Regional water utilities are buying jointly, by tender, a small tethered underwater inspection vehicle with an open frame. Depot crews will look at intake screens, dam faces and harbour outfalls that now need a diver. Two people launch it from a bank or quay. They need live pictures, lighting, depth and heading, and they must be able to see any water inside before a launch.

Price weighs heavily: this is the low end of the market, so that every depot can have one. Depots do their own repairs to knocked and worn parts, with hand tools and a soldering iron. Batteries are changed at the water's edge with wet hands, and the electronics must stay closed meanwhile. A failing cell must not burst its housing.

The vehicle plugs into the utilities' existing reel and control box: a two-core tether, 4 mm thick, that carries data and 10 to 12.6 V through the operator's stop switch.

The maker has laser cutting, turning, milling, routing, printing and electronics benches. Suppliers do moulding, casting, sheet metal, extrusion, springs, circuit boards and coating.

| Need | Target or limit |
|---|---|
| Volume | 200 a year |
| Transport case, clear inside | 450 long, 460 wide, 370 mm high |
| Mass in air, without reel and long tether | 7.5 kg at most |
| Working depth | 30 m, IP68, fresh or sea water, 4 to 25 °C |
| Running time | 1.5 h of mixed work on one charge |
| Current to hold against, bow on | 0.3 m/s at full depth |
| Camera view | 40° up and down from level |
| Recovery by tether or handle | 130 N, jerk included |
| Dropped on its feet on a hard quay | 50 mm, also if one side lands first |
| Battery change | 5 minutes, no tools |
| Stop switch opened or tether cut | thrusters dead within 2 s |
| Power lost | floats up in fresh water |

# The design

**Air high, cells low**

Depth and running time settle the layout. At 30 m the sea presses with 0.3 MPa. For 1.5 h at an expected mean of 100 W I need 150 Wh. Sixteen 26650 cells of 3.7 V and 2.6 Ah would give 154 Wh, with only 4 Wh over for cold, for age and for the charge that is left when the vehicle disarms at 12.8 V. Cells of 4 Ah in the same size give 16 × 3.7 × 4 = 237 Wh and weigh about 1.44 kg.

They could go in the main hull. Then every battery change would open the electronics' seal on a wet quay, and the heaviest load would sit beside the air that floats it. So the cells get housings of their own, low down, and the air stays high. The vehicle then rights itself. Two long tubes would be the simplest, but eight cells in line are 522 mm and the case is 450. Four tubes of four cells are 322 mm long with plug and spring, and with their collars they serve as skids. Each is a 14.8 V string.

The tubes are clear acrylic, 34 outside and 30 inside. At the turned-down rear, 33 over a 30 bore, hoop stress is 0.3 × 16.5 / 1.5 = 3.3 MPa. One scalloped cap closes each pair, with a thumb screw between two plugs. Two relief valves in each tube's rear end open at 0.7 bar, which is meant to let gas from a bad cell out before the cap breaks.

The gas and the cell spring also push each tube aft through its collars. A slit ring in front of the collar stops it, drawn tight by a stainless hose clip. A cemented ring would lock the tubes into the leg, and a broken leg would then cost the whole skid.

**A ball from one mould**

For the hull I compare a clear tube with flat ends and a sphere. An 8 mm flat end over a 190 bore, even clamped at its rim, would see 0.75 × 0.3 × 95² / 8² = 32 MPa. That is too much for acrylic under repeated load, and 14 mm ends are heavy. A sphere of 99 radius with a 4 mm wall sees 0.3 × 97 / 8 = 3.6 MPa. Its ideal buckling pressure is 1.21 × 2300 × (4/97)² = 4.7 MPa. A fifth of that, for an imperfect shell, is still three times the load.

The halves are clear polycarbonate, injection moulded. A mould is a lot of money for 200 vehicles, so I allow one: both halves are the same piece, with the front one upside down. The port then comes on top at the rear, for the cables, and underneath at the front, for the depth sensor. The lamp pods sit low in front; those behind stay empty, which is the price of the single mould. Each half carries 1.2 mm of the groove for a 3 mm O-ring, so the ring is squeezed by 20%. Teeth inside it centre the halves.

**Seven cables, one hole**

Four motor cables, two battery cables and the tether must enter. Seven glands would mean seven seals and seven ports in the mould. I pot all seven in one anodised aluminium penetrator in the rear half's port. The 20 cores pass through separate holes in a spacer, and each is bared and soaked with solder within the compound, so water can't creep along it.

Potting shouldn't take a snag. The six black cables therefore pass a clamp on the wing that squeezes each by 0.6 mm. The tether is looped and tied round a rod above, with slack on the way to it.

**A frame from flat sheet**

At 200 a year I want no more tooling. The frame is laser-cut acrylic, mostly 5 mm, with tabs and M3 nuts in slots. A depot can unscrew most broken plates and fit others. Polyethylene is tougher, but cement doesn't hold on it, and the tube collars, shelves and plugs are all cemented. Acrylic's brittleness is what I accept in return.

A level wing carries the thrusters. Two 8 mm legs hang under it on saddles, and carry the tubes and two steel bars of 0.52 kg. Two dorsal plates form the handle. A 130 N pull on the 16 mm rod between them bends it by 130 × 76 / 4 = 2,470 N mm, or 6 MPa. The rod stands 38.5 mm behind the nose plate and 101 ahead of the front cross plate, so the nose plate passes about 94 N to the hull's top screw.

**Thrust and tilt**

The hull fills the middle, so a single vertical thruster has no place there. I put one on each side, and two more aft for drive and steering. A sideways pair would add two motors and two cables for a movement that the brief doesn't ask for.

Bow on at 0.3 m/s, the whole 410 × 327 outline drags 500 × 1.1 × 0.134 × 0.09 = 6.6 N, and 30 m of tether adds about 6.5 N. The drive pair should give 26 N.

Each thruster is a bought, flooded 28 mm outrunner at 300 rpm/V, on two stainless 684 bearings, driving a 65 mm propeller directly in a 68 mm PVC duct. Full throttle needs 0.14 N m at 3,400 rpm. The motor gives 0.14 at peak but only 0.12 continuously, so full throttle is for short spells. The propellers are printed in nylon: two hands, at 400 of each a year, don't justify two more moulds.

An open duct would let a finger reach its propeller. So an acrylic grille is screwed on the free end, and a ring divides the windows in the plate at the motor's end. The slots are at most 7.25 mm wide. For slots of up to 8 mm, ISO 13857 asks for 20 mm to the danger; the blades are 21 mm behind the grille, and farther from the plate.

The camera cradle, some 50 g with its centre less than 28 mm from its axis, needs at most 0.014 N m. A micro servo is rated at 0.07 and turns it 45° each way.

**Stopping**

The control box's supply feeds only a relay, which holds the vehicle's main switch closed. An open stop switch or a cut tether starves it. Each string has its own breaker and ideal diode, so no string feeds another.

**Putting it together, and apart**

Thrusters go on the wing and brackets first, then the finished skids, then the rear hull half with its potted cables. The dorsal frame follows, with the clamp and the splice box. But for the depth sensor, the hull's electronics are all on one bulkhead. It is plugged in on the bench in front of the hull and slides in from ahead; then the front half closes it. Service goes the same way back without touching the frame's main bolts. A motor is changed by splicing its three wires outside the potted box. The penetrator, its cables and the splice box are replaced as one.

**Check against the brief**

- Size: met, at 399 × 410 × 330 mm over thumb screws, guards and the tether's loop on the handle, against 450 × 460 × 370.
- Mass: not shown. An estimated 6.6 kg, or 6.8 with sea-water ballast, leaves 0.7 kg for the rubber feet and the estimate's error; the first vehicle must be weighed.
- Depth: stresses are low in sphere and tubes, but the flat round each port has to be worked out; the seals and the shell are to be tested under pressure.
- Temperature: lamp, computer and speed controller cooling at 25 °C is to be tested.
- Sea water: not shown. The flooded motors' bearings and rotors are 420 stainless, which pits in salt water; their life must be tested, or the grade changed.
- Running time: met on paper. 237 Wh / 100 W = 2.37 h, and the 0.87 h over is for cold, for age and for the charge that is left when the vehicle disarms at 12.8 V. 1.5 h of mixed work in water at 4 °C is to be tested.
- Current: twice the thrust needed on paper, less what the grilles cost; to be tested with them on.
- Camera: met while the vehicle is level, 45° each way against 40°; missed at full lift.
- Light, depth and heading: two 3 W lamps, a depth sensor and a nine-axis inertial unit are aboard. The compass is to be tested beside the live battery and motor leads.
- Recovery: pulled in the middle, the rod sees 6 MPa and the nose plate about 10, where acrylic breaks near 70. The hull's top ear has to be worked out; the tied tether, which pulls 28 mm to one side, is to be tested.
- Drop: missed. With sea-water ballast, 50 mm is 6.8 × 9.81 × 0.05 = 3.3 J, and I estimate that one leg takes 1.9 J. It passes only if both legs land together. Rubber feet under the collars must take the other 1.4 J and what the weight adds as they squeeze. Their thickness has to be worked out within the 40 mm that the case leaves, and a drop on one leg tested.
- Battery change: no tools and the hull stays shut; the time is to be tested.
- Cell venting and the 2 s stop: to be tested, the venting with the 4 Ah cells, which can give off more gas than 2.6 Ah ones. Their gas rate must be set against the 1.3 litres a second that two valves pass at 1.5 bar.
- Floating up: to be tested, as each vehicle is trimmed in a tank. One millimetre off both bars is about 8 g in water. Sea water needs roughly 0.19 kg more steel, which isn't in the model yet and must come off for fresh water.
- Leaks visible: met, through the clear hull and battery tubes.
- Repair at the depot: met for motors, propellers, ducts, most plates and a broken leg. With the clips and stop rings off, the leg slides forward off its tubes, which are 34 mm in collars of 34.2. The spare leg comes with its collars, shelf and cap post cemented on. The clips' grip is to be tested against a failing cell's gas, which at 1.5 bar pushes a tube with 0.15 × 735 = 110 N.
- Price and volume: not costed. Parts, mould and bench hours at 200 a year must be worked out before the tender.

Two weak spots lie in the thrusters. The lift thrusters stand about 40 mm ahead of the centre of gravity, and the righting arm is about 34 mm. Full lift therefore pitches the vehicle by some 29°, and taking that out leaves the camera 16° one way. The lift thrusters must move aft, or their throttle be limited, before release. And the grilles narrow both ends of each duct; the thrust they cost has to be measured. A knock can break them, so the stop switch stays open ashore.

The rubber feet aren't in the model that follows, and the one-sided landing and the pitch at full lift hold up its release.

design.py (build123d, millimetres) builds the pieces and their assembly, and ends with product, the parts list, where each made piece names the folder of its shop programs. Its other words: bodies: what moves as one, the first standing still; joins: how the copies of a body hold; joints: a tree, each at 0 in the pose drawn; cables: drawn only; order: each copy with the way it comes from, and how far; show: about six seconds of the product at work; yearly: how many are made in a year; spec: the ratings, loads, sizes and flows of such a product; drives: what moves each axis; tools: tool points with their payload. Part 1 of 3:

FILE: design.py
"""Small tethered observation ROV, with its cells loaded. +x is aft, -y is port; x = 0 at the hull's seam.

The reel and the topside modem are equipment of their own: the tether ends in its plug.
"""

from functools import cache
from math import cos, radians, sin, sqrt, tan

from build123d import *


SIDES = (-1, 1)  # port, starboard

# Sheet and its joints
SHEET, THICK_SHEET = 5, 8
PLAY = 0.3  # tab in slot
M3_HOLE, M2_HOLE = 3.6, 2.2
SLOT_DEPTH, NUT_DEPTH, NUT_POCKET = 12, 5, (4.4, 5.8)  # T-slot for an ISO 10511 M3 locknut
WASHER, WIDE_WASHER = (7, 3.2, 0.5), (9, 3.2, 0.8)  # ISO 7089 and ISO 7093

# Hull: two halves from one mould, the front one upside down
HULL_Z, HULL_R, HULL_WALL = 158, 99, 4
BARREL_R, BORE_R = 95.5, 91.3
FLANGE_R, FLANGE_T = 101, 5
STEP_R, STEP_X = 87, 50.5
DRAFT = 1
EAR_PITCH_R, EAR_TIP_R, EAR_ARC_R, EARS = 100.5, 105.5, 32, 6
RIB_ANGLE, RIB_FOOT = 12, 88
RIB = [(FLANGE_T, 100.5, 2.6), (22, 98, 2.2), (39, 90.5, 1.8)]  # height over the seam, radius of the crest, thickness
LUG_TIP, LUG_W, LUG_SCREW_R = 103.8, 14, 100  # the dome's lugs pass inside the saddle bolts
LUG_NUT_L = 30  # it ends ahead of the saddle, where a socket has room
POD_Y, POD_Z, POD_R, POD_END, POD_EDGE = 54, 45, 16, 89, 2.5
PORT_X, PORT_D, DECK_R, DECK_TOP, DECK_UNDER = 33, 30, 24, 93, 88.5
SEAL_R, SEAL_CORD, SEAL_GROOVE = 95, 3, (4, 1.2)  # half of the groove lies in each half
TEETH, TOOTH_H, TOOTH_PLAY, TOOTH_LEAD = 24, 2, 0.15, 0.5  # the halves mesh inside the O-ring
PORT_SEAL, PORT_SEAL_SEAT = (31, 2), (36.2, 1.55)
BOSS_R, BOSS_D, BOSS_ANGLES, INSERT_D = 84, 8, (12, 168, 235, 305), 4

# Fittings in the ports, M30 x 1.5
FITTING_D, PENETRATOR_HEAD, SENSOR_HEAD, SENSOR_STEM, PORT_PITCH, PORT_NECK = 40, 12, 8, 11, 1.5, 3
KEY_FLAT, KEY_PLAY, KEY_END = 13.5, 0.15, 1.2  # a flat on each stem clocks it in its port
PORT_NUT_D, PORT_NUT_L, PORT_NUT_EDGE, PORT_NUT_AF, PORT_NUT_HEX = 38, 20, 0.3, 34, 7
MOTOR_CABLE, POWER_CABLE, TETHER, PHASE_WIRE, WIRE = 7, 6, 4, 2.4, 1.6
THREE_CORES, TWO_CORES, CORE_PLAY, CORE_SPREAD = (3, 2), (2, 1.2), 0.2, 1.25  # number and diameter: 0.75 mm2, and the tether's pair
ENTRY_R, WELL_D, WELL_DEPTH, JACKET_DEPTH, WELL_LEDGE = 8.25, 25, 29, 18, (22, 1)
WELL_FLOOR, SPACER_D = PENETRATOR_HEAD - WELL_DEPTH, WELL_D - CORE_PLAY
PENETRATOR_STEM = SHEET + WELL_LEDGE[1] - WELL_FLOOR
# Angle from aft, jacket and cores of each cable
ENTRY = {"tether": (0, TETHER, TWO_CORES), "drive": (45, MOTOR_CABLE, THREE_CORES), "battery": (98, POWER_CABLE, THREE_CORES), "lift": (151.5, MOTOR_CABLE, THREE_CORES)}
ENTRIES = sorted({(s * angle, jacket, inside) for angle, jacket, inside in ENTRY.values() for s in SIDES})
NOSE_D, NOSE_H, SENSOR_D, SENSOR_H, SENSOR_HOLE = 12, 4, 10, 6, 3
VENT_X = -10.5  # opposite the flat, and so aft of the cross rod

# Wing
WING_TOP = 176
WING_UNDER = WING_TOP - SHEET
WING_IN_R, WING_OUT_R, TAIL_W, TAIL_END = 102, 146.5, 96, 229
GUARD_R, WINDOW_R, HUB_R, SPOKE = 51.5, 32.5, 15, 6
WINDOW_RING = (25.25, 22.25)  # it leaves slots of 7.25, which keep fingers from the propeller
CABLE_NOTCH_W, CABLE_NOTCH_END = 60, 122

# Thrusters
LIFT_X, LIFT_Y = -31, 153.5
DRIVE_Y, DRIVE_Z = 82.5, 120
BRACKET_X, BRACKET_T, BRACKET_R, BRACKET_NECK, BRACKET_SCREWS = 95, 6, 41, 56, 40
BRACKET_FOOT, BRACKET_TAB = (20, 50), 26
DUCT_D, DUCT_BORE, DUCT_L = 75, 68, 85
DUCT_SCREW_R, DUCT_THREAD = (DUCT_D + DUCT_BORE) / 4, 7
GRILLE_R, GRILLE_SLOT = 40, (12, 7)  # the innermost slots begin at the propeller's hub
WIRE_NOTCH_D, WIRE_NOTCH_Z, WIRE_ANGLE = 7, 2.8, 45  # open to the duct's end, so that it lifts off the wires
MOTOR_D, MOTOR_SCREWS, MOTOR_BASE, SHAFT_D = 28, (19, 16), 7, 4  # 28 mm outrunner
BEARING_D, BEARING_W, BEARING_PRESS, BEARING_Z = 9, 4, 0.006, (3.5, 18.5)  # 684
STATOR_Z, STATOR_L, BEARING_TUBE_D = 9.5, 12, 11.5
BELL_TOP, SHAFT_END = 29, 39
ADAPTER_D, ADAPTER_L, ADAPTER_BORE, ADAPTER_BORE_L, STUD_D, STUD_L, STUD_THREAD = 11, 23, 4.02, 10.5, 5, 20, 9
SET_SCREW_Z, SHAFT_FLAT, DRIVE_PIN_Z = 5, 1.5, 1.6
PROP_D, PROP_HUB_D, PROP_HUB_L, BLADES = 65, 14, 13, 3
# Radius, chord, thickness and blade angle, for a pitch of 50
BLADE = [(5, 12, 2.8, 54), (12, 16, 2.4, 34), (19, 22, 2, 23), (26, 22, 1.7, 17), (30.5, 16, 1.5, 15), (33, 8, 1.4, 14)]

# Dorsal frame
DORSAL_GAP = 76
DORSAL_OUT = DORSAL_GAP / 2 + SHEET
# x, z, corner radius
DORSAL = [
    (96, WING_TOP, 0), (227, WING_TOP, 0), (227, 251, 12), (192, 251, 22), (171, 220, 8), (124, 220, 22),
    (72, 275, 110), (37.5, 283.5, 1), (37.5, 327, 8), (15, 327, 10), (-27, 271, 10), (-17, 254, 5),
    (38, 254, 60), (80, 219, 3), (92, 216, 4),
]
CROSS_X, CROSS_TOP, CROSS_SCREW_Z, CROSS_TAB, CROSS_FOOT_SCREWS = (130.5, 188.5), 213, 198.5, (183, 8), 44
TONGUE_W, TONGUE_END, FOOT_SCREWS = 28, 117, [(s * 8, 125) for s in SIDES]
TETHER_HOLE, TETHER_NECK = (20, 206), 3.7  # the tether is pressed in from above
ROD_X, ROD_Z, ROD_D, ROD_THREAD = 29.5, 317, 16, 12
KNOT_Y, KNOT_Z, KNOT_TIES, TETHER_END = 28, ROD_Z + 1, (49, 55, 61), (144, 190, 7)
NOSE_SCREW = (-FLANGE_T - THICK_SHEET / 2, 263)
# Half width, z and corner radius; the underside clears the dome and its ribs
NOSE_PLATE = [(13, 254, 2), (16, 257.6, 1), (25, 257.6, 1), (28, 252, 1), (DORSAL_GAP / 2, 252, 0), (DORSAL_GAP / 2, 272, 0)]
FOOT = [(14, 134), (14, 118), (18, 64), (22, 48), (32, 37), (32, 29)]  # half width, z; it hangs square
FOOT_X, FOOT_T = CROSS_X[0] + SHEET / 2, 4
BOX_L, BOX_W, BOX_H, BOX_FLOOR_Z = 22, 39, 18, 116
BOX_WALL, BOX_BACK, BOX_CORNER, BOX_HOLE_D, BOX_HOLE_Z, BOX_HOLES = 2.5, 7.5, 3.5, 5.6, 9, 8
BOX_X = CROSS_X[0] - SHEET / 2 - BOX_BACK + BOX_WALL - BOX_L / 2  # the pocket's middle
# The clamp lies on the wing, over its notch and the splice box
CLAMP_Y, CLAMP_SCREW_Y = {"drive": 4, "lift": 16.3, "battery": 24.5}, (10.2, 30.5)
CLAMP_W, CLAMP_SQUEEZE, CLAMP_BAR, CLAMP_SCREW_L, CLAMP_RELIEF, DRIVER_HOLE = 72, 0.6, 10, 30, (3, 9, 1), 5
CLAMP_BACK, CLAMP_Z = CROSS_X[0] - SHEET / 2 - BOX_X, WING_TOP + THICK_SHEET / 2
CLAMP_SCREWS = [(s * y, CLAMP_Z) for y in CLAMP_SCREW_Y for s in SIDES]

# Saddles, legs and skids
LEG_Y, LEG_TOP, LEG_FRONT, LEG_REAR = 106, 135, -122, 83
LEG_FOOT, LEG_TENON, TENON_RELIEF, LEG_HEEL, LEG_ARCH = 5.5, 20, 3, (18, 42), 14  # the tenons are flush with the heels
TENON_TOP = LEG_FOOT + LEG_TENON
SADDLE_L, SADDLE_BOLTS, SADDLE_IN, SADDLE_NOTCH, SADDLE_OUT = 50, 36, 96.5, 100, 112.5
POST_Y, POST_L, POST_TAB, POST_TAB_PITCH, POST_NOTCH = 107.5, 32, 7, 15, (4.5, 8)
WEB_IN, WEB_TAB = 96.2, 12
LEG = [
    (LEG_REAR, LEG_FOOT, 0), (LEG_REAR, 62, 45), (31, LEG_TOP, 3), (-48, LEG_TOP, 3), (LEG_FRONT, 71, 35), (LEG_FRONT, LEG_FOOT, 0),
    (LEG_FRONT + LEG_HEEL[0], LEG_FOOT, 20), (LEG_FRONT + LEG_HEEL[1], LEG_ARCH, 30), (LEG_REAR - LEG_HEEL[1], LEG_ARCH, 30), (LEG_REAR - LEG_HEEL[0], LEG_FOOT, 20),
]
LEG_WINDOW = [(58, 61, 6), (22, 110, 3), (-36, 110, 3), (-95, 61, 6)]
LEG_NUT_TOP, NOSE_L, NOSE_TIP, NOSE_THREAD = 125, 23, 9, 12
TUBE_Z, TUBE_PITCH, TUBE_D, TUBE_BORE, TUBE_FRONT, TUBE_L = 22, 49, 34, 30, -160, 322
TUBE_REAR = TUBE_FRONT + TUBE_L
COLLAR_TOP, COLLAR_SLIT, SLIT_Z, COLLAR_PLAY, COLLAR_SCREW_L = 19, 1.5, 11, 0.2, 14
COLLAR_UNDER, MORTISE_RELIEF = 21, 1
COLLAR_X = (LEG_FRONT - THICK_SHEET / 2, LEG_REAR + THICK_SHEET / 2)
SEAT_D, SEAT_L, SEAT_LEAD = 30.6, 25, (0.6, 2)  # bored true to the outside, for the seals and the contact ring
STOP_D, STOP_BORE, STOP_L, STOP_SLIT = 37, 34.2, 14, 3
SLEEVE_D, SLEEVE_BORE, SLEEVE_SEAT, SLEEVE_L = 35.5, 33.2, 33, 18
END_FLANGE, END_SPIGOT, END_SPIGOT_D, END_WIRE_HOLE, VENT_R, VENT_D = 2, 6, 29.5, 3.6, 11, 3.5
END_WIRE_SLOT, VALVE_D, VALVE_L, VALVE_SEAT = (2.4, 4), 5.5, 7.3, 5.6
PLUG_D, PLUG_BODY, PLUG_NOSE_D, PLUG_L, PLUG_SPIGOT_D = 30.4, 15, 22, 35, 22
PLUG_SEAL, PLUG_GROOVES, PLUG_GROOVE = (27, 2), (5, 11), (27.25, 2.65)  # squeezed 16%
CAP_R, SCALLOP_R, SCALLOP_DEPTH, THUMB_SCREW_L = 21.5, 2.6, 1.2, 16
CAP_POST, CAP_POST_ENDS = LEG_FRONT - NOSE_L - TUBE_FRONT, (10, 12)  # its stud, and the depth of its thread
CONTACT_D, CONTACT_T, CONTACT_NOSE, CONTACT_SEAT, CONTACT_SLOT = 18, 1.5, (13, 4), (18.5, 0.9), 6.35
LEAF_T, LEAF_W, LEAF_BEND_R, LEAF_LEAN, LEAF_FREE, LEAF_TIP, LEAF_TIP_ANGLE = 0.46, 5, 1, 6, 3, 2, 30  # the front contact
RING_D, RING_BORE, RING_L, RING_LEAD = 30.5, 28, 8, (0.6, 1.5)
SPRING_PILOT, PROTECTOR = (13, 3), (5.8, 3.8, 1.2)
CELL_D, CELL_L, CELLS, CELL_BUTTON = 26.5, 65.3, 4, (12, 0.8)  # 26650, button top
CONTACT_FRONT = TUBE_FRONT + PLUG_L - CONTACT_SEAT[1]
CELL_FRONT, CELL_SAG = CONTACT_FRONT + LEAF_T, (TUBE_BORE - CELL_D) / 2  # the cells lie on the tube's floor, and the red lead over them
CELL_REAR, SPRING_SEAT = CELL_FRONT + CELLS * CELL_L, TUBE_REAR - END_SPIGOT
PROTECTOR_X, PROTECTOR_R = TUBE_FRONT + SEAT_L, sqrt((TUBE_BORE / 2) ** 2 - (PROTECTOR[1] / 2) ** 2)
SPRING_D, SPRING_WIRE, SPRING_FREE, SPRING_COILS = 16, 1.3, 29, 4
SPRING_FITTED = SPRING_SEAT - CELL_REAR - CONTACT_T
BALLAST_W, BALLAST_H, BALLAST_R, BALLAST_L, BALLAST_X = 31.75, 19.05, 3, 110, -32.5  # 1 1/4 x 3/4 inch bar
SHELF_Z, SHELF_TABS, SHELF_TAB = 52, (-50, 16), 12
TIE_X, TIE_SLOT_Z, TIE_SLOT, TIE_W, TIE_T = (-66, -19, 1), 36, 6, 3.6, 1.1
BRACE_X, BRACE_Z, BRACE_D = -38, 45.5, 12.7
BRACE_L = 2 * LEG_Y - THICK_SHEET
LEG_SLOT, LEG_SLOTS = (34, 14), [(-94, 40), (48, 40)]
SKID_SPLICE, SKID_SPLICE_D = (128, 20, 22), 10  # front end, height, length
LEAD_TIE_X, LEAD_Y, LEAD_Z, BRACE_TIE_Y = 42, LEG_Y - (THICK_SHEET + POWER_CABLE) / 2, 45, 34  # where the battery cable is tied

# Tray inside the hull; heights from the hull's axis
BULKHEAD_X, BULKHEAD_R, BULKHEAD_TOP = 5, 89, 62
BULKHEAD_BACK = BULKHEAD_X + SHEET
LEAD_HOLE, RIBBON_SLOT_Z = (68, -2), -7
TILT_X, TILT_RANGE = -34, 45
ARM_Y, ARM_H, ARM_NOSE, ARM_TAB, ARM_TAB_PITCH = 51, 26, 18, 7, 19
SERVO_L, SERVO_W, SERVO_OFFSET, SERVO_SCREWS, HORN_SCREWS = 22.8, 12.2, 5.5, 27.7, 14  # MG90S
SERVO_HOLES, PIVOT_D = [(SERVO_OFFSET + s * SERVO_SCREWS / 2, 0) for s in SIDES], 3
CAMERA_X, CAMERA_W, CAMERA_TOP, CAMERA_UNDER = -62, 66, 13, -34
CAMERA_SCREWS = [(s * 20, z) for s in SIDES for z in (2, -23)]
LENS_D, CHEEK_R, CHEEK_TAB = 14, 11, (-8, 12)
LAMP_D, SINK_D, SINK_L, SINK_STEP, SINK_THREAD, SINK_EDGE, LAMP_POST = 20, 30, 67, 32, 7, 0.4, 10
FIN_GROOVES, FIN_GROOVE = (4, 10, 16, 22, 28, 34.5, 40.5, 46.5, 52.5, 58.5), (12, 4.15)
COMPUTER_Z, COMPUTER_HOLES = 31, [(x, s * 24.5) for x in (-39, 19) for s in SIDES]  # Raspberry Pi, 58 x 49
PROCESSOR, PROCESSOR_W, PROCESSOR_T, PROCESSOR_SINK_H = (-15, 3), 14, 1.2, 7
MODEM_Z, MODEM_HOLES = -39, [(a * 17, b * 16) for a in SIDES for b in SIDES]  # 34 x 32
LOW_POST, BOARD_POST, SPREADER_POST, PCB = 6, 30, 20, 1.6
BOARD_W, BOARD_H, BOARD_CORNER, BOARD_HOLES = 110, 94, 4, [(a * 50, b * 26) for a in SIDES for b in SIDES]
BOARD_X = BULKHEAD_BACK + BOARD_POST
SPREADER_X, SPREADER_H, SPREADER_T = BOARD_X + PCB + SPREADER_POST, 64, 1.52
ESC_W, ESC_L, ESC_T, ESC_SOCKET, ESC_Y = 23, 42, 8, (11.5, 8, 5.5), (-36, 36, -12, 12)
IMU_Z, IMU_SOCKET_Z, IMU_SOCKET_H = -26, -9, 6  # on the bulkhead's front, behind the camera, where its compass is clear of the battery and motor leads
DOME_SOCKET_AT, DOME_SOCKET, DOME_SOCKET_L, DOME_PLUG, DOME_PLUG_IN, DOME_PLUG_GRIP = (30, -69), (12.4, 6.4), 7, (10, 4), 6, 0.04  # the dome's one lead plugs in on the bulkhead's front
# Sockets along the control board's edges
BATTERY_SOCKETS, ESC_SOCKETS, SIGNAL_SOCKETS, TETHER_SOCKET = (-11, 11), (-33, 33, -11, 11), (-38, 38, -28, 28), -46.5
PORT_SOCKETS = {"line": 34.5, "computer": 14, "servo": 1, "port lamp": -9, "modem": -17}
STARBOARD_SOCKETS = {"imu": 16.5, "depth": 5.3, "starboard lamp": -17}

LOW = (Align.CENTER, Align.CENTER, Align.MIN)
HIGH = (Align.CENTER, Align.CENTER, Align.MAX)


def polar(r, angle):
    return r * cos(radians(angle)), r * sin(radians(angle))


def rounded(corners):
    """A face through (x, y, corner radius) points."""
    with BuildSketch() as face:
        with BuildLine():
            Polyline(*[c[:2] for c in corners], close=True)
        make_face()
        for x, y, r in corners:
            if r:
                fillet(face.vertices().sort_by_distance((x, y, 0))[0], r)
    return face.sketch


def turned(profile):
    """The half section through (radius, z) points, ready to revolve about z."""
    with BuildSketch(Plane.XZ) as half:
        with BuildLine():
            Polyline(*profile, close=True)
        make_face()
    return half.sketch


@cache
def t_slot():
    """Screw slot and nut pocket, running from a plate's edge along +x."""
    with BuildSketch() as slot:
        Rectangle(SLOT_DEPTH, M3_HOLE, align=(Align.MIN, Align.CENTER))
        with Locations((NUT_DEPTH, 0)):
            Rectangle(*NUT_POCKET, align=(Align.MIN, Align.CENTER))
    return slot.sketch


@cache
def windows(*radii):
    """Curved slots between four spokes; the radii are those of their edges, from the outside in."""
    with BuildSketch() as cuts:
        for k, r in enumerate(radii):
            Circle(r, mode=Mode.SUBTRACT if k % 2 else Mode.ADD)
        with PolarLocations(0, 2, angular_range=180):
            Rectangle(2 * WINDOW_R + 2, SPOKE, mode=Mode.SUBTRACT)
        fillet(cuts.vertices(), 1)
    return cuts.sketch


@cache
def thruster_face():
    """Four windows, each divided by a ring, two motor holes and four duct holes."""
    with BuildSketch() as cuts:
        add(windows(WINDOW_R, *WINDOW_RING, HUB_R))
        with PolarLocations(MOTOR_SCREWS[0] / 2, 2):
            Circle(M3_HOLE / 2)
        with PolarLocations(DUCT_SCREW_R, 4):
            Circle(M2_HOLE / 2)
    return cuts.sketch


# ---------------------------------------------------------------- hull

def on_sphere(radius, r):
    return r, sqrt(radius**2 - r**2)


def deck_plan(radius, start):
    """The flat round the port, seen along the port's axis."""
    flare = (PORT_X - start) * tan(radians(DRAFT))
    with BuildSketch() as plan:
        with BuildLine():
            Polyline((radius, PORT_X), (radius + flare, start), (-radius - flare, start), (-radius, PORT_X))
            ThreePointArc((-radius, PORT_X), (0, PORT_X + radius), (radius, PORT_X))
        make_face()
    return plan.sketch


def above_deck(height, start):
    """The section over a face of the deck, which leans by the draft."""
    lean = [(height + (PORT_X - z) * tan(radians(DRAFT)), z) for z in (PORT_X + DECK_R + 3, start)]
    with BuildSketch(Plane.YZ) as section:
        Polygon(*lean, *[(y + 9, z) for y, z in lean[::-1]], align=None)
    return section.sketch


PORT_FACE = Plane((0, DECK_TOP, PORT_X), x_dir=(0, *polar(1, DRAFT + 90)), z_dir=(0, *polar(1, DRAFT)))


@cache
def hull_skin():
    """All that the mould's cavity forms; z is the pull, y is toward the port fitting."""
    slope = tan(radians(DRAFT))
    barrel_end, step = on_sphere(HULL_R, BARREL_R - 0.4), on_sphere(HULL_R, STEP_R + 0.1)
    ledge = on_sphere(HULL_R, STEP_X)[::-1]
    with BuildPart() as skin:
        with BuildSketch(Plane.XZ):
            with BuildLine():
                Polyline((0, HULL_R), (0, 0), (FLANGE_R, 0), (FLANGE_R - FLANGE_T * slope, FLANGE_T), (BARREL_R, FLANGE_T), barrel_end)
                RadiusArc(barrel_end, step, -HULL_R)
                Polyline(step, (STEP_R, STEP_X), ledge)
                RadiusArc(ledge, (0, HULL_R), -HULL_R)
            make_face()
        revolve(axis=Axis.Z)
        with PolarLocations(EAR_TIP_R - EAR_ARC_R, EARS, 30):
            Cone(EAR_ARC_R, EAR_ARC_R - FLANGE_T * slope, FLANGE_T, align=LOW)
        with BuildSketch():
            RectangleRounded(2 * LUG_TIP, LUG_W, 2)
        extrude(amount=FLANGE_T, taper=DRAFT)
        # Deck for the port fitting
        extrude(Plane.XZ.offset(-DECK_TOP - 1) * deck_plan(DECK_R, FLANGE_T), amount=35)
        extrude(above_deck(DECK_TOP, FLANGE_T), amount=DECK_R + 6, both=True, mode=Mode.SUBTRACT)
        # Ribs on both sides of each screw but the one at the deck
        for ear in (30, 150, 210, 270, 330):
            for angle in (ear - RIB_ANGLE, ear + RIB_ANGLE):
                for z, crest, thick in RIB:
                    with BuildSketch(Plane.XY.offset(z)), PolarLocations(RIB_FOOT, 1, angle):
                        Rectangle(crest - RIB_FOOT, thick, align=(Align.MIN, Align.CENTER))
                loft()
        # Lamp pods, each with a sunken window
        for s in SIDES:
            with BuildSketch(Plane.XY.offset(POD_END)), Locations((s * POD_Y, POD_Z)):
                Circle(POD_R)
            extrude(amount=-50, taper=-1.5 * DRAFT)
        fillet(skin.edges().filter_by(GeomType.CIRCLE).filter_by(lambda e: abs(e.radius - POD_R) < 0.01), POD_EDGE)
        with Locations(*[(s * POD_Y, POD_Z, POD_END) for s in SIDES]):
            Cone(10.5, 11.3, 0.8, align=HIGH, mode=Mode.SUBTRACT)
    return skin.part


@cache
def hull_room():
    """All that the mould's core forms; it reaches 1 past the parting."""
    inner, slope = HULL_R - HULL_WALL, tan(radians(DRAFT))
    bore_end = on_sphere(inner, BORE_R - 0.4)
    with BuildPart() as pins:
        with Locations(*[(*polar(BOSS_R, a), BULKHEAD_BACK) for a in BOSS_ANGLES]):
            Cone(INSERT_D / 2, INSERT_D / 2 - 0.36, 40, align=LOW)
        Sphere(inner + 0.5, mode=Mode.INTERSECT)
    with BuildPart() as room:
        with BuildSketch(Plane.XZ):
            with BuildLine():
                Polyline((0, inner), (0, -1), (BORE_R, -1), bore_end)
                RadiusArc(bore_end, (0, inner), -inner)
            make_face()
        revolve(axis=Axis.Z)
        extrude(Plane.XZ.offset(-DECK_UNDER - 1) * deck_plan(DECK_R - HULL_WALL, 0), amount=35)
        extrude(above_deck(DECK_UNDER, -2), amount=DECK_R + 6, both=True, mode=Mode.SUBTRACT)
        for s in SIDES:
            with BuildSketch(Plane.XY.offset(POD_END - HULL_WALL)), Locations((s * POD_Y, POD_Z)):
                Circle(POD_R - HULL_WALL)
            extrude(amount=-50, taper=-1.5 * DRAFT)
        # Bosses for the tray, each tied to the wall by a rib and cored for an M3 insert
        for angle in BOSS_ANGLES:
            with BuildSketch(Plane.XY.offset(BULKHEAD_BACK)), PolarLocations(BOSS_R + 5, 1, angle):
                Rectangle(8, 2)
            extrude(amount=35, taper=-DRAFT / 2, mode=Mode.SUBTRACT)
            with Locations((*polar(BOSS_R, angle), BULKHEAD_BACK)):
                Cone(BOSS_D / 2, BOSS_D / 2 + 0.45, 45, align=LOW, mode=Mode.SUBTRACT)
        add(pins.part)
        width, depth = SEAL_GROOVE
        revolve(turned([(SEAL_R - width / 2, -1), (SEAL_R + width / 2, -1), (SEAL_R + width / 2, depth), (SEAL_R - width / 2, depth)]), Axis.Z)
        with Locations((0, 0, TOOTH_H)):
            Cylinder(SEAL_R - width / 2, TOOTH_H + 1, align=HIGH)  # the other half's teeth bear here, in line with the wall
        for radius, count, first in ((EAR_PITCH_R, EARS, 30), (LUG_SCREW_R, 2, 0)):
            with Locations((0, 0, -1)), PolarLocations(radius, count, first):
                Cylinder(1.7, FLANGE_T + 1, align=LOW)
    return room.part


@cache
def hull_teeth():
    """The O-ring is stretched over the rear half's teeth, and stays there with the dome off; the dome's teeth enter between them and centre it."""
    wall, floor, slope = SEAL_R - SEAL_GROOVE[0] / 2, SEAL_GROOVE[1], tan(radians(DRAFT))
    tip = wall - TOOTH_PLAY
    with BuildPart() as teeth:
        with BuildSketch(Plane.XY.offset(TOOTH_H)), PolarLocations(BORE_R, TEETH, 90 / TEETH):
            Rectangle(8, radians(180 / TEETH) * BORE_R - TOOTH_PLAY)
        extrude(amount=-2 * TOOTH_H, taper=DRAFT)
        revolve(turned([
            (BORE_R, TOOTH_H), (BORE_R + 2 * TOOTH_H * slope, -TOOTH_H), (tip - TOOTH_LEAD, -TOOTH_H), (tip, TOOTH_LEAD - TOOTH_H),
            (tip + (floor + TOOTH_H - TOOTH_LEAD) * slope, floor), (SEAL_R, floor), (SEAL_R, TOOTH_H),
        ]), Axis.Z, mode=Mode.INTERSECT)
    return teeth.part


@cache
def hull_port():
    """What the side core forms: the port with its flat, and its O-ring seat."""
    (seat, seat_depth), deep, slope = PORT_SEAL_SEAT, DECK_TOP - DECK_UNDER, tan(radians(2 * DRAFT))
    with BuildPart() as port:
        with Locations(PORT_FACE):
            Cone(PORT_D / 2 + 0.2, PORT_D / 2 + 0.2 + deep * slope, deep, align=HIGH)
            with Locations((KEY_FLAT + KEY_PLAY, 0, -deep)):
                Box(5, PORT_D, 4 * deep, rotation=(0, DRAFT, 0), align=(Align.MIN, Align.CENTER, Align.CENTER), mode=Mode.SUBTRACT)
            Cone(seat / 2, seat / 2 + seat_depth * slope, seat_depth, align=HIGH)
    return port.part


def make_hull_half():
    with BuildPart() as half:
        add(hull_skin())
        add(hull_room(), mode=Mode.SUBTRACT)
        add(hull_port(), mode=Mode.SUBTRACT)
        add(hull_teeth())
    return half.part


def fitting_profile(head, stem, nose=False):
    """Head above z = 0, threaded stem below."""
    r, crest = FITTING_D / 2, PORT_D / 2
    top = [(NOSE_D / 2, head), (NOSE_D / 2, head + NOSE_H - 1), (NOSE_D / 2 - 1, head + NOSE_H), (0, head + NOSE_H)] if nose else [(0, head)]
    return [(0, -stem), (crest - 1, -stem), (crest, 1 - stem), (crest, 0), (r, 0), (r, head - 1), (r - 1, head), *top]


def fitting_blank(head, stem, nose=False):
    with BuildPart() as part:
        revolve(turned(fitting_profile(head, stem, nose)), Axis.Z)
        with Locations((KEY_FLAT, 0, -KEY_END)):
            Box(PORT_D, PORT_D, stem, align=(Align.MIN, Align.CENTER, Align.MAX), mode=Mode.SUBTRACT)
    return part.part


def well_profile():
    """From the mouth down to the ledge that carries the spacer."""
    r, ledge, seat = WELL_D / 2, WELL_LEDGE[0] / 2, WELL_FLOOR - SHEET
    return [(r + 1, PENETRATOR_HEAD), (r, PENETRATOR_HEAD - 1), (r, seat), (ledge, seat)]


def make_penetrator():
    with BuildPart() as part:
        add(fitting_blank(PENETRATOR_HEAD, PENETRATOR_STEM))
        revolve(turned([(0, PENETRATOR_HEAD), *well_profile(), (0, WELL_FLOOR - SHEET)]), Axis.Z, mode=Mode.SUBTRACT)
        Hole(WELL_LEDGE[0] / 2)
    return part.part


def core_ring(angle, count, radius):
    """Where the cores of the cable at that angle lie, so far from its axis; the first is the innermost."""
    return [Vector(polar(ENTRY_R, angle)) + Vector(polar(radius, angle + 180 + 360 * k / count)) for k in range(count)]


def make_core_spacer():
    """The well's floor. Each core has a hole of its own, so that the bared lengths above it stay 3 apart (the tether's 2.4) and 2 from the metal."""
    with BuildPart() as spacer:
        Cylinder(SPACER_D / 2, SHEET, align=LOW)
        for angle, _, (count, core) in ENTRIES:
            with Locations(*core_ring(angle, count, CORE_SPREAD * core)):
                Hole((core + CORE_PLAY) / 2)
    return spacer.part


def make_potting():
    """The jackets end in it. Under them the cores fan out, and it closes round the last 5 of each, bared and soaked with solder, so that no water follows a cable in."""
    with BuildPart() as part:
        with Locations((0, 0, WELL_FLOOR)):
            Cylinder(WELL_D / 2 - 0.02, WELL_DEPTH, align=LOW)
        for angle, jacket, _ in ENTRIES:
            with Locations((*polar(ENTRY_R, angle), PENETRATOR_HEAD)):
                Hole(jacket / 2, JACKET_DEPTH)
    return part.part


def make_sensor_plug():
    with BuildPart() as part:
        add(fitting_blank(SENSOR_HEAD, SENSOR_STEM, nose=True))
        Hole(SENSOR_HOLE / 2)
        with Locations((0, 0, -SENSOR_STEM)):
            Cylinder(SENSOR_D / 2, SENSOR_H, align=LOW, mode=Mode.SUBTRACT)
        with Locations((VENT_X, 0)):
            Hole(2)  # M4 vent, for the vacuum test
    return part.part


def ring_profile(outer, bore, length, edge):
    a, b = bore / 2, outer / 2
    return [(a + edge, 0), (b - edge, 0), (b, edge), (b, length - edge), (b - edge, length), (a + edge, length), (a, length - edge), (a, edge)]


def make_port_nut():
    """It bears at z = 0; its hexagon stands clear of the deck's pocket, so that a socket goes over it."""
    with BuildPart() as part:
        revolve(turned(ring_profile(PORT_NUT_D, PORT_D, PORT_NUT_L, PORT_NUT_EDGE)), Axis.Z)
        with BuildSketch(Plane.XY.offset(PORT_NUT_L)):
            Circle(PORT_NUT_D)
            RegularPolygon(PORT_NUT_AF / 2, 6, major_radius=False, mode=Mode.SUBTRACT)
        extrude(amount=-PORT_NUT_HEX, mode=Mode.SUBTRACT)
    return part.part


# ---------------------------------------------------------------- frame

def make_wing():
    with BuildPart() as wing:
        with BuildSketch() as plan:
            Circle(WING_OUT_R)
            Rectangle(2 * WING_OUT_R, 2 * WING_OUT_R, align=(Align.MAX, Align.CENTER), mode=Mode.SUBTRACT)
            Rectangle(TAIL_END, TAIL_W, align=(Align.MIN, Align.CENTER))
            Rectangle(-LIFT_X, 2 * WING_OUT_R, align=(Align.MAX, Align.CENTER))
            with Locations(*[(LIFT_X, s * LIFT_Y) for s in SIDES]):
                Circle(GUARD_R)
            for s in SIDES:
                fillet(plan.vertices().sort_by_distance((WING_OUT_R, s * TAIL_W / 2, 0))[0], 28)
                fillet(plan.vertices().sort_by_distance((LIFT_X + GUARD_R, s * WING_OUT_R, 0))[0], 16)
                fillet(plan.vertices().sort_by_distance((TAIL_END, s * TAIL_W / 2, 0))[0], 3)
            Circle(WING_IN_R, mode=Mode.SUBTRACT)
            Rectangle(WING_IN_R, 2 * WING_IN_R, align=(Align.MAX, Align.CENTER), mode=Mode.SUBTRACT)
            RectangleRounded(CABLE_NOTCH_END, CABLE_NOTCH_W, 14, align=(Align.MIN, Align.CENTER), mode=Mode.SUBTRACT)
            with Locations(*[(LIFT_X, s * LIFT_Y) for s in SIDES]):
                add(thruster_face(), mode=Mode.SUBTRACT)
            with Locations(*SADDLE_BOLT_AT, *BRACKET_SCREW_AT, *CROSS_SCREW_AT):
                Circle(M3_HOLE / 2, mode=Mode.SUBTRACT)
            with Locations(*[(x, 0) for x in CROSS_X]):
                Rectangle(SHEET + PLAY, TONGUE_W + PLAY, mode=Mode.SUBTRACT)
        extrude(amount=SHEET)
    return wing.part


SADDLE_BOLT_AT = [(a * SADDLE_BOLTS / 2, s * LEG_Y) for s in SIDES for a in SIDES]
BRACKET_SCREW_AT = [(BRACKET_X, s * DRIVE_Y + a * BRACKET_SCREWS / 2) for s in SIDES for a in SIDES]
CROSS_SCREW_AT = [(x, s * CROSS_FOOT_SCREWS / 2) for x in CROSS_X for s in SIDES]


def make_dorsal_plate():
    with BuildPart() as plate:
        with BuildSketch():
            add(rounded(DORSAL))
            with Locations((ROD_X, ROD_Z), NOSE_SCREW, *[(x, CROSS_SCREW_Z) for x in CROSS_X]):
                Circle(M3_HOLE / 2, mode=Mode.SUBTRACT)
            with Locations(*[(x, CROSS_TAB[0]) for x in CROSS_X]):
                Rectangle(SHEET + PLAY, CROSS_TAB[1] + PLAY, mode=Mode.SUBTRACT)
        extrude(amount=SHEET)
    return plate.part


def cross_plate(tongue_end):
    with BuildSketch() as face:
        with Locations((0, WING_TOP)):
            Rectangle(DORSAL_GAP, CROSS_TOP - WING_TOP, align=(Align.CENTER, Align.MIN))
            Rectangle(TONGUE_W, WING_TOP - tongue_end, align=(Align.CENTER, Align.MAX))
        with Locations((0, CROSS_TAB[0])):
            Rectangle(2 * DORSAL_OUT, CROSS_TAB[1])
        with Locations((0, CROSS_SCREW_Z)), PolarLocations(-DORSAL_GAP / 2, 2):
            add(t_slot(), mode=Mode.SUBTRACT)
        with Locations(*[(s * CROSS_FOOT_SCREWS / 2, WING_TOP) for s in SIDES]):
            add(t_slot(), rotation=90, mode=Mode.SUBTRACT)
    return face.sketch


def make_front_cross_plate():
    with BuildPart() as plate:
        extrude(cross_plate(TONGUE_END), amount=SHEET)
        with Locations(*FOOT_SCREWS, *CLAMP_SCREWS):
            Hole(M3_HOLE / 2)
        with Locations(TETHER_HOLE):
            Hole(TETHER)
            Box(TETHER_NECK, CROSS_TOP - TETHER_HOLE[1], 2 * SHEET, align=(Align.CENTER, Align.MIN, Align.CENTER), mode=Mode.SUBTRACT)
    return plate.part


def make_rear_cross_plate():
    with BuildPart() as plate:
        extrude(cross_plate(WING_UNDER - SHEET), amount=SHEET)
        with Locations(*CLAMP_SCREWS):
            Hole(DRIVER_HOLE / 2)  # the driver's way to the cable clamp
        with Locations(*CLAMP_SCREWS[2:]):
            Box(DRIVER_HOLE, CLAMP_Z - WING_TOP, 2 * SHEET, align=(Align.CENTER, Align.MAX, Align.CENTER), mode=Mode.SUBTRACT)  # the outer two are open to the edge
    return plate.part


def clamp_jaw(depth, screw_hole):
    """The six black cables stand on x = 0, where this jaw meets the other; the grooves are shallow, and squeeze each jacket as the screws draw the jaws shut."""
    with BuildPart() as jaw:
        with BuildSketch():
            RectangleRounded(depth, CLAMP_W, 3, align=(Align.MIN, Align.CENTER))
            for name, y in CLAMP_Y.items():
                with Locations(*[(-CLAMP_SQUEEZE / 2, s * y) for s in SIDES]):
                    Circle(ENTRY[name][1] / 2, mode=Mode.SUBTRACT)
        extrude(amount=THICK_SHEET)
        with Locations(*[Plane((0, y, THICK_SHEET / 2), z_dir=(1, 0, 0)) for y, _ in CLAMP_SCREWS]):
            Cylinder(screw_hole / 2, depth, align=LOW, mode=Mode.SUBTRACT)
    return jaw.part


def make_clamp_block():
    """It bears on the front cross plate, clear of its slot nuts, and passes a snag on a cable to the frame before it reaches the potting."""
    with BuildPart() as jaw:
        add(clamp_jaw(CLAMP_BACK, M3_HOLE))
        with BuildSketch(), Locations(*[(CLAMP_BACK, s * CROSS_FOOT_SCREWS / 2) for s in SIDES]):
            RectangleRounded(*CLAMP_RELIEF)
        extrude(amount=THICK_SHEET, mode=Mode.SUBTRACT)
    return jaw.part


def make_clamp_bar():
    """Every cable lies between two screws, so that no end of the bar is bent as a cantilever."""
    return clamp_jaw(CLAMP_BAR, 3)  # M3


def make_nose_plate():
    """It ties both dorsal plates to the hull's top screw, and so carries the handle's pull."""
    with BuildPart() as plate:
        with BuildSketch():
            add(rounded([*NOSE_PLATE, *[(-y, z, r) for y, z, r in NOSE_PLATE[::-1]]]))
            with Locations((0, NOSE_SCREW[1])), PolarLocations(-DORSAL_GAP / 2, 2):
                add(t_slot(), mode=Mode.SUBTRACT)
            with Locations((0, HULL_Z + EAR_PITCH_R)):
                Circle(M3_HOLE / 2, mode=Mode.SUBTRACT)
        extrude(amount=THICK_SHEET)
    return plate.part


def rod(diameter, length):
    """Tapped M3 at both ends."""
    with BuildPart() as part:
        Cylinder(diameter / 2, length, align=LOW)
        chamfer(part.edges().filter_by(GeomType.CIRCLE), 0.5)
        with Locations(Plane.XY.offset(length), Plane.YX):
            Hole(1.5, ROD_THREAD)
    return part.part


def make_tether_rod():
    return rod(ROD_D, DORSAL_GAP)


def make_cross_rod():
    return rod(BRACE_D, BRACE_L)


def make_stern_foot():
    """A rubber flap, which gives way to a knock."""
    with BuildPart() as foot:
        with BuildSketch():
            add(rounded([*[(-y, z, 2) for y, z in FOOT], *[(y, z, 2) for y, z in FOOT[::-1]]]))
            with Locations(*FOOT_SCREWS):
                Circle(M3_HOLE / 2, mode=Mode.SUBTRACT)
        extrude(amount=FOOT_T)
    return foot.part


def make_splice_box():
    with BuildPart() as box:
        with Locations((-BOX_L / 2, 0)):
            Box(BOX_L - BOX_WALL + BOX_BACK, BOX_W, BOX_H, align=(Align.MIN, Align.CENTER, Align.MIN))
        with BuildSketch(Plane.XY.offset(BOX_WALL)):
            RectangleRounded(BOX_L - 2 * BOX_WALL, BOX_W - 2 * BOX_WALL, BOX_CORNER)
        extrude(amount=BOX_H, mode=Mode.SUBTRACT)
        with BuildSketch(Plane.XZ), Locations((0, BOX_HOLE_Z)), GridLocations(BOX_HOLES, 0, 2, 1):
            Circle(BOX_HOLE_D / 2)
        extrude(amount=BOX_W, both=True, mode=Mode.SUBTRACT)
        with BuildSketch(Plane.YZ), Locations(*[(y, z - BOX_FLOOR_Z) for y, z in FOOT_SCREWS]):
            Circle(1.5)  # M3
        extrude(amount=BOX_L, mode=Mode.SUBTRACT)
    return box.part


def make_thruster_bracket():
    top = WING_UNDER - SHEET - DRIVE_Z
    with BuildPart() as bracket:
        with BuildSketch() as face:
            Circle(BRACKET_R)
            Rectangle(BRACKET_NECK, top, align=(Align.CENTER, Align.MIN))
            fillet(face.vertices().filter_by_position(Axis.Y, 10, top - 1), 4)
            add(thruster_face(), mode=Mode.SUBTRACT)
            with Locations(*[(s * BRACKET_SCREWS / 2, top) for s in SIDES]):
                add(t_slot(), rotation=-90, mode=Mode.SUBTRACT)
            with Locations((0, top)):
                Rectangle(BRACKET_TAB, SHEET - PLAY, align=(Align.CENTER, Align.MIN))
        extrude(amount=BRACKET_T)
    return bracket.part


def make_bracket_foot():
    """It spreads the thruster's moment under the wing."""
    with BuildPart() as foot:
        with BuildSketch():
            SlotOverall(*BRACKET_FOOT[::-1], rotation=90)
            Rectangle(BRACKET_T + PLAY, BRACKET_TAB + PLAY, mode=Mode.SUBTRACT)
            with GridLocations(0, BRACKET_SCREWS, 1, 2):
                Circle(M3_HOLE / 2, mode=Mode.SUBTRACT)
        extrude(amount=SHEET)
    return foot.part


def make_saddle_plate():
    """y is outboard from the leg's middle plane; the front is cut back, so that the hull slides out."""
    inner, notch, outer = (y - LEG_Y for y in (SADDLE_IN, SADDLE_NOTCH, SADDLE_OUT))
    end, jaw = SADDLE_L / 2, FLANGE_T + PLAY
    outboard = [(end, outer - 2, 3), (end - 12, outer, 20)]
    with BuildPart() as plate:
        with BuildSketch():
            add(rounded([(-end, notch, 2), (jaw, notch, 0), (jaw, inner, 0.5), (end, inner, 2), *outboard, *[(-x, y, r) for x, y, r in outboard[::-1]]]))
            with GridLocations(SADDLE_BOLTS, 0, 2, 1):
                Circle(M3_HOLE / 2, mode=Mode.SUBTRACT)
            with Locations((0, POST_Y - LEG_Y)), GridLocations(POST_TAB_PITCH, 0, 2, 1):
                Rectangle(POST_TAB + PLAY, SHEET + PLAY, mode=Mode.SUBTRACT)
        extrude(amount=SHEET)
    return plate.part


def make_saddle_post():
    foot = LEG_TOP + SHEET - HULL_Z
    with BuildPart() as post:
        with BuildSketch():
            with Locations((0, foot)):
                Rectangle(POST_L, WING_UNDER - HULL_Z - foot, align=(Align.CENTER, Align.MIN))
                with GridLocations(POST_TAB_PITCH, 0, 2, 1):
                    Rectangle(POST_TAB, SHEET - PLAY, align=(Align.CENTER, Align.MAX))
                with GridLocations(POST_L, 0, 2, 1):
                    RectangleRounded(2 * POST_NOTCH[0], 2 * POST_NOTCH[1], 1, mode=Mode.SUBTRACT)  # room for the saddle nuts
            with Locations((FLANGE_T + SHEET / 2, 0)):
                Rectangle(SHEET + PLAY, WEB_TAB + PLAY, mode=Mode.SUBTRACT)
        extrude(amount=SHEET)
    return post.part


def make_saddle_web():
    """It stands athwart on the post and carries the rear half's lug; the origin is on the hull's axis."""
    foot, post = LEG_TOP + SHEET - HULL_Z, POST_Y - SHEET / 2
    with BuildPart() as web:
        with BuildSketch():
            with Locations((WEB_IN, foot)):
                Rectangle(post - WEB_IN, WING_UNDER - HULL_Z - foot, align=Align.MIN)
            with Locations((POST_Y, 0)):
                Rectangle(SHEET, WEB_TAB)
            with Locations((LUG_SCREW_R, 0)):
                Circle(M3_HOLE / 2, mode=Mode.SUBTRACT)
        extrude(amount=SHEET)
    return web.part

def make_leg():
    """A tilted landing twists the tenons: they are tall, have no hole, and run into the leg by a radius."""
    nose, chin = LEG_FRONT - NOSE_L, LEG_FRONT - THICK_SHEET
    with BuildPart() as leg:
        with BuildSketch():
            add(rounded(LEG))
            add(rounded([(LEG_FRONT, LEG_FOOT, 0), (LEG_FRONT, TENON_TOP, 0), (nose, TENON_TOP, 0), (nose, TENON_TOP - NOSE_TIP, 2), (chin, LEG_FOOT, 0)]))
            with Locations((LEG_REAR, LEG_FOOT)):
                Rectangle(THICK_SHEET, LEG_TENON, align=Align.MIN)
            with Locations(*[(x, TENON_TOP + TENON_RELIEF) for x in (LEG_FRONT, LEG_REAR)]):
                Circle(TENON_RELIEF, mode=Mode.SUBTRACT)
            add(rounded(LEG_WINDOW), mode=Mode.SUBTRACT)
            with Locations((0, LEG_NUT_TOP)), GridLocations(SADDLE_BOLTS, 0, 2, 1):
                Rectangle(NUT_POCKET[1], 6, align=(Align.CENTER, Align.MAX), mode=Mode.SUBTRACT)
            with Locations(*[(x, SHELF_Z) for x in SHELF_TABS]):
                Rectangle(SHELF_TAB + PLAY, NUT_POCKET[1], align=(Align.CENTER, Align.MIN), mode=Mode.SUBTRACT)
            with Locations(*[(x, TIE_SLOT_Z) for x in TIE_X]):
                Rectangle(TIE_SLOT, TIE_SLOT, mode=Mode.SUBTRACT)
            with Locations(*LEG_SLOTS):
                SlotOverall(*LEG_SLOT, mode=Mode.SUBTRACT)
            with Locations((BRACE_X, BRACE_Z)):
                Circle(M3_HOLE / 2, mode=Mode.SUBTRACT)
        extrude(amount=THICK_SHEET)
        # Drilled from the edges: saddle bolts, and M3 for the cap post
        middle = THICK_SHEET / 2
        with Locations(*[Plane((s * SADDLE_BOLTS / 2, LEG_TOP, middle), z_dir=(0, 1, 0)) for s in SIDES]):
            Hole(M3_HOLE / 2, 28)
        with Locations(Plane((nose, TUBE_Z, middle), z_dir=(-1, 0, 0))):
            Hole(1.5, NOSE_THREAD)
    return leg.part


def make_tube_collar():
    """It is cemented on the leg's tenon. The screw draws the slit web shut on both tubes, and ends short of the tenon."""
    mortise, middle = (THICK_SHEET + PLAY, LEG_TENON + PLAY), LEG_FOOT + LEG_TENON / 2 - TUBE_Z
    with BuildPart() as collar:
        with BuildSketch() as face:
            with GridLocations(TUBE_PITCH, 0, 2, 1):
                Circle(TUBE_Z)
            with Locations((0, -COLLAR_UNDER)):
                Rectangle(TUBE_PITCH, COLLAR_TOP + COLLAR_UNDER, align=(Align.CENTER, Align.MIN))
            fillet(face.vertices().filter_by_position(Axis.X, -TUBE_PITCH / 2, TUBE_PITCH / 2), 2)
            with GridLocations(TUBE_PITCH, 0, 2, 1):
                Circle((TUBE_D + COLLAR_PLAY) / 2, mode=Mode.SUBTRACT)
            with Locations((0, SLIT_Z)):
                Rectangle(TUBE_PITCH, COLLAR_SLIT, mode=Mode.SUBTRACT)
            with Locations((0, middle)):
                Rectangle(*mortise, mode=Mode.SUBTRACT)
                with GridLocations(*[size - MORTISE_RELIEF for size in mortise], 2, 2):
                    Circle(MORTISE_RELIEF, mode=Mode.SUBTRACT)
        extrude(amount=THICK_SHEET)
        with Locations(Plane((0, 0, THICK_SHEET / 2), z_dir=(0, 1, 0))):
            Cylinder(1.5, SLIT_Z, align=LOW, mode=Mode.SUBTRACT)  # M3
        with Locations(Plane((0, COLLAR_TOP, THICK_SHEET / 2), z_dir=(0, 1, 0))):
            Hole(M3_HOLE / 2, COLLAR_TOP - SLIT_Z)
    return collar.part


def make_ballast_shelf():
    """y is outboard, from the leg's inner face."""
    with BuildPart() as shelf:
        with BuildSketch() as face:
            with Locations((BALLAST_X, 0)):
                Rectangle(BALLAST_L, BALLAST_W, align=(Align.CENTER, Align.MAX))
            fillet(face.vertices().group_by(Axis.Y)[0], 4)
            with Locations(*[(x, 0) for x in SHELF_TABS]):
                Rectangle(SHELF_TAB, THICK_SHEET, align=(Align.CENTER, Align.MIN))
        extrude(amount=SHEET)
    return shelf.part


def make_ballast():
    with BuildPart() as block:
        with BuildSketch():
            RectangleRounded(BALLAST_W, BALLAST_H, BALLAST_R)
        extrude(amount=BALLAST_L)
    return block.part


# ---------------------------------------------------------------- battery tubes

def tube_profile():
    """The mouth at z = 0 has a lead-in for the plug's O-rings; the far end is turned down for the sleeve."""
    bore, seat, r, rear = TUBE_BORE / 2, SEAT_D / 2, TUBE_D / 2, SLEEVE_SEAT / 2
    return [
        (seat + SEAT_LEAD[0], 0), (r - 0.5, 0), (r, 0.5), (r, TUBE_L - SLEEVE_L), (rear, TUBE_L - SLEEVE_L), (rear, TUBE_L),
        (bore, TUBE_L), (bore, SEAT_L), (seat, SEAT_L), (seat, SEAT_LEAD[1]),
    ]


def make_battery_tube():
    with BuildPart() as tube:
        revolve(turned(tube_profile()), Axis.Z)
    return tube.part


def make_tube_sleeve():
    return sleeve(SLEEVE_D, SLEEVE_BORE, SLEEVE_L)


def make_stop_ring():
    """It bears on the front collar, so that neither the cell spring nor gas can push the tube off its plug. A hose clip draws its slit shut on the tube."""
    with BuildPart() as ring:
        add(sleeve(STOP_D, STOP_BORE, STOP_L))
        Box(STOP_SLIT, STOP_D, STOP_L, align=(Align.CENTER, Align.MIN, Align.MIN), mode=Mode.SUBTRACT)
    return ring.part


def tube_end_profile():
    spigot, pilot, tip = END_SPIGOT_D / 2, SPRING_PILOT[0] / 2, -END_SPIGOT - SPRING_PILOT[1]
    return [(0, tip), (pilot - 0.5, tip), (pilot, tip + 0.5), (pilot, -END_SPIGOT), (spigot - 0.3, -END_SPIGOT), (spigot, 0.3 - END_SPIGOT), (spigot, 0), (SLEEVE_D / 2, 0), (SLEEVE_D / 2, END_FLANGE - 0.4), (SLEEVE_D / 2 - 0.4, END_FLANGE), (0, END_FLANGE)]


def make_tube_end():
    with BuildPart() as end:
        revolve(turned(tube_end_profile()), Axis.Z)
        Hole(END_WIRE_HOLE / 2)  # both wires are potted here with epoxy, which isn't drawn
        # The red lead's way under the spring
        with Locations((0, 0, END_WIRE_SLOT[1] - END_SPIGOT)):
            Box(SLEEVE_D, END_WIRE_SLOT[0], SLEEVE_L, align=(Align.MIN, Align.CENTER, Align.MAX), mode=Mode.SUBTRACT)
        # Vents, each with the seat of a relief valve behind it, through the spigot
        with Locations(Plane.YX), GridLocations(2 * VENT_R, 0, 2, 1):
            CounterSinkHole(VENT_D / 2, VALVE_SEAT / 2, counter_sink_angle=118)
    return end.part


def plug_profile():
    r, nose, spigot = PLUG_D / 2, PLUG_NOSE_D / 2, PLUG_SPIGOT_D / 2
    return [(0, -SHEET), (spigot - 0.4, -SHEET), (spigot, 0.4 - SHEET), (spigot, 0), (r, 0), (r, PLUG_BODY - 1), (r - 1, PLUG_BODY), (nose, PLUG_BODY), (nose, PLUG_L), (0, PLUG_L)]


def make_tube_plug():
    """The contact lies 0.4 under the nose's rim: a cell's button reaches it, the flat base of a reversed cell doesn't."""
    root, width = PLUG_GROOVE
    with BuildPart() as plug:
        revolve(turned(plug_profile()), Axis.Z)
        for z in PLUG_GROOVES:
            revolve(turned([(root / 2, z - width / 2), (PLUG_D, z - width / 2), (PLUG_D, z + width / 2), (root / 2, z + width / 2)]), Axis.Z, mode=Mode.SUBTRACT)
        with Locations((0, 0, PLUG_L)):
            Hole(CONTACT_SEAT[0] / 2, CONTACT_SEAT[1])
            Box(PLUG_D, CONTACT_SLOT, CONTACT_SEAT[1], align=HIGH, mode=Mode.SUBTRACT)
    return plug.part


# Each finger bends down at the rim of the plug's nose, and leans out until its edges meet the ring's bore
LEAF_ROOT, LEAF_CREST = PLUG_NOSE_D / 2, sqrt((RING_BORE / 2) ** 2 - (LEAF_W / 2) ** 2)
LEAF_L = (LEAF_CREST - LEAF_ROOT - LEAF_BEND_R - LEAF_T) / sin(radians(LEAF_LEAN))


def make_front_contact():
    """A disc for the first cell's button, with two fingers that wipe the contact ring: the cap carries no wire."""
    middle, slope = LEAF_BEND_R + LEAF_T / 2, LEAF_LEAN - 90
    with BuildPart() as contact:
        with BuildSketch(Plane.XZ):
            with BuildLine():
                flat = Line((0, LEAF_T / 2), (LEAF_ROOT, LEAF_T / 2))
                root = JernArc(flat @ 1, flat % 1, middle, slope)
                finger = PolarLine(root @ 1, LEAF_L, slope)
                crest = JernArc(finger @ 1, finger % 1, middle, -LEAF_TIP_ANGLE)
                PolarLine(crest @ 1, LEAF_TIP, slope - LEAF_TIP_ANGLE)
            trace(line_width=LEAF_T)
        extrude(amount=LEAF_W / 2, both=True)
        mirror(about=Plane.YZ)
        Cylinder(CONTACT_D / 2, LEAF_T, align=LOW)
    return contact.part


def contact_ring_profile():
    a, b, (flare, long) = RING_BORE / 2, RING_D / 2, RING_LEAD
    return [(a + flare, 0), (b - 0.2, 0), (b, 0.2), (b, RING_L), (a + flare, RING_L), (a, RING_L - long), (a, long)]


def make_contact_ring():
    """It stays in the tube, behind the seals, and the cells pass through it."""
    with BuildPart() as ring:
        revolve(turned(contact_ring_profile()), Axis.Z)
    return ring.part


def make_cap_plate():
    reach = CAP_R + SCALLOP_R - SCALLOP_DEPTH
    with BuildPart() as plate:
        with BuildSketch():
            SlotCenterToCenter(TUBE_PITCH, 2 * CAP_R)
            for s in SIDES:
                with Locations((s * TUBE_PITCH / 2, 0)), PolarLocations(reach, 10, 9 - s * 90, 180):
                    Circle(SCALLOP_R, mode=Mode.SUBTRACT)
            with GridLocations(7, 2 * reach, 7, 2):
                Circle(SCALLOP_R, mode=Mode.SUBTRACT)
            with GridLocations(TUBE_PITCH, 0, 2, 1):
                Circle((PLUG_SPIGOT_D + PLAY) / 2, mode=Mode.SUBTRACT)
            Circle(M3_HOLE / 2, mode=Mode.SUBTRACT)
        extrude(amount=SHEET)
    return plate.part


def contact_profile():
    nose, top = CONTACT_NOSE[0], CONTACT_T + CONTACT_NOSE[1]
    return [(0, 0), (CONTACT_D / 2 - 0.3, 0), (CONTACT_D / 2, 0.3), (CONTACT_D / 2, CONTACT_T), (nose / 2, CONTACT_T), (nose / 2, top - 0.5), (nose / 2 - 0.5, top), (0, top)]


def make_contact_stud():
    with BuildPart() as stud:
        revolve(turned(contact_profile()), Axis.Z)
    return stud.part


def sleeve(outer, bore, length):
    with BuildPart() as part:
        Cylinder(outer / 2, length, align=LOW)
        Hole(bore / 2)
    return part.part


def make_cell_spring():
    return sleeve(SPRING_D, SPRING_D - 2 * SPRING_WIRE, SPRING_FITTED)


# ---------------------------------------------------------------- thrusters; z is the shaft, 0 the mounting face

def make_duct():
    with BuildPart() as duct:
        Cylinder(DUCT_D / 2, DUCT_L, align=LOW)
        Hole(DUCT_BORE / 2)
        with PolarLocations(DUCT_SCREW_R, 4):
            Cylinder(1, DUCT_THREAD, align=LOW, mode=Mode.SUBTRACT)  # M2
        with Locations((0, 0, DUCT_L)), PolarLocations(DUCT_SCREW_R, 4):
            Cylinder(1, DUCT_THREAD, align=HIGH, mode=Mode.SUBTRACT)  # M2, for the grille
        with Locations(Plane((0, 0, WIRE_NOTCH_Z), z_dir=(*polar(1, WIRE_ANGLE), 0))):
            Cylinder(WIRE_NOTCH_D / 2, DUCT_D, align=LOW, mode=Mode.SUBTRACT)
    return duct.part


def make_duct_grille():
    """It stands 21 from the blades, farther than a finger reaches through its slots."""
    with BuildPart() as grille:
        with BuildSketch():
            Circle(GRILLE_R)
            add(windows(WINDOW_R, *WINDOW_RING, HUB_R, *GRILLE_SLOT), mode=Mode.SUBTRACT)
            with PolarLocations(DUCT_SCREW_R, 4):
                Circle(M2_HOLE / 2, mode=Mode.SUBTRACT)
        extrude(amount=SHEET)
    return grille.part


def adapter_profile():
    r, stud, top = ADAPTER_D / 2, STUD_D / 2, ADAPTER_L + STUD_L
    return [(0, 0), (r - 0.3, 0), (r, 0.3), (r, ADAPTER_L), (stud, ADAPTER_L), (stud, top - 0.6), (stud - 0.6, top), (0, top)]


def make_prop_adapter():
    with BuildPart() as adapter:
        revolve(turned(adapter_profile()), Axis.Z)
        Cylinder(ADAPTER_BORE / 2, ADAPTER_BORE_L, align=LOW, mode=Mode.SUBTRACT)
        with Locations(Plane((0, 0, SET_SCREW_Z), z_dir=(1, 0, 0))):
            Cylinder(1.5, ADAPTER_D, align=LOW, mode=Mode.SUBTRACT)  # M3
        with Locations(Plane((0, 0, ADAPTER_L + DRIVE_PIN_Z), z_dir=(0, 1, 0))):
            Cylinder(1, STUD_D + 2, mode=Mode.SUBTRACT)
    return adapter.part


@cache
def make_right_propeller():
    with BuildPart() as blade:
        for r, chord, thick, angle in BLADE:
            with BuildSketch(Plane((r, 0, PROP_HUB_L / 2), x_dir=(0, *polar(1, angle)), z_dir=(1, 0, 0))):
                SlotOverall(chord, thick)
        loft()
        Cylinder(PROP_D / 2, 3 * PROP_HUB_L, mode=Mode.INTERSECT)
    with BuildPart() as propeller:
        Cylinder(PROP_HUB_D / 2, PROP_HUB_L, align=LOW)
        with PolarLocations(0, BLADES):
            add(blade.part)
        Hole(STUD_D / 2 + 0.15)
        Box(2.4, 10.6, DRIVE_PIN_Z + 1.4, align=LOW, mode=Mode.SUBTRACT)  # takes the drive pin
    return propeller.part


def make_left_propeller():
    with BuildPart() as propeller:
        add(make_right_propeller())
        mirror(about=Plane.XZ, mode=Mode.REPLACE)
    return propeller.part


MOTOR_HOLES = [*[(s * MOTOR_SCREWS[0] / 2, 0) for s in SIDES], *[(0, s * MOTOR_SCREWS[1] / 2) for s in SIDES]]
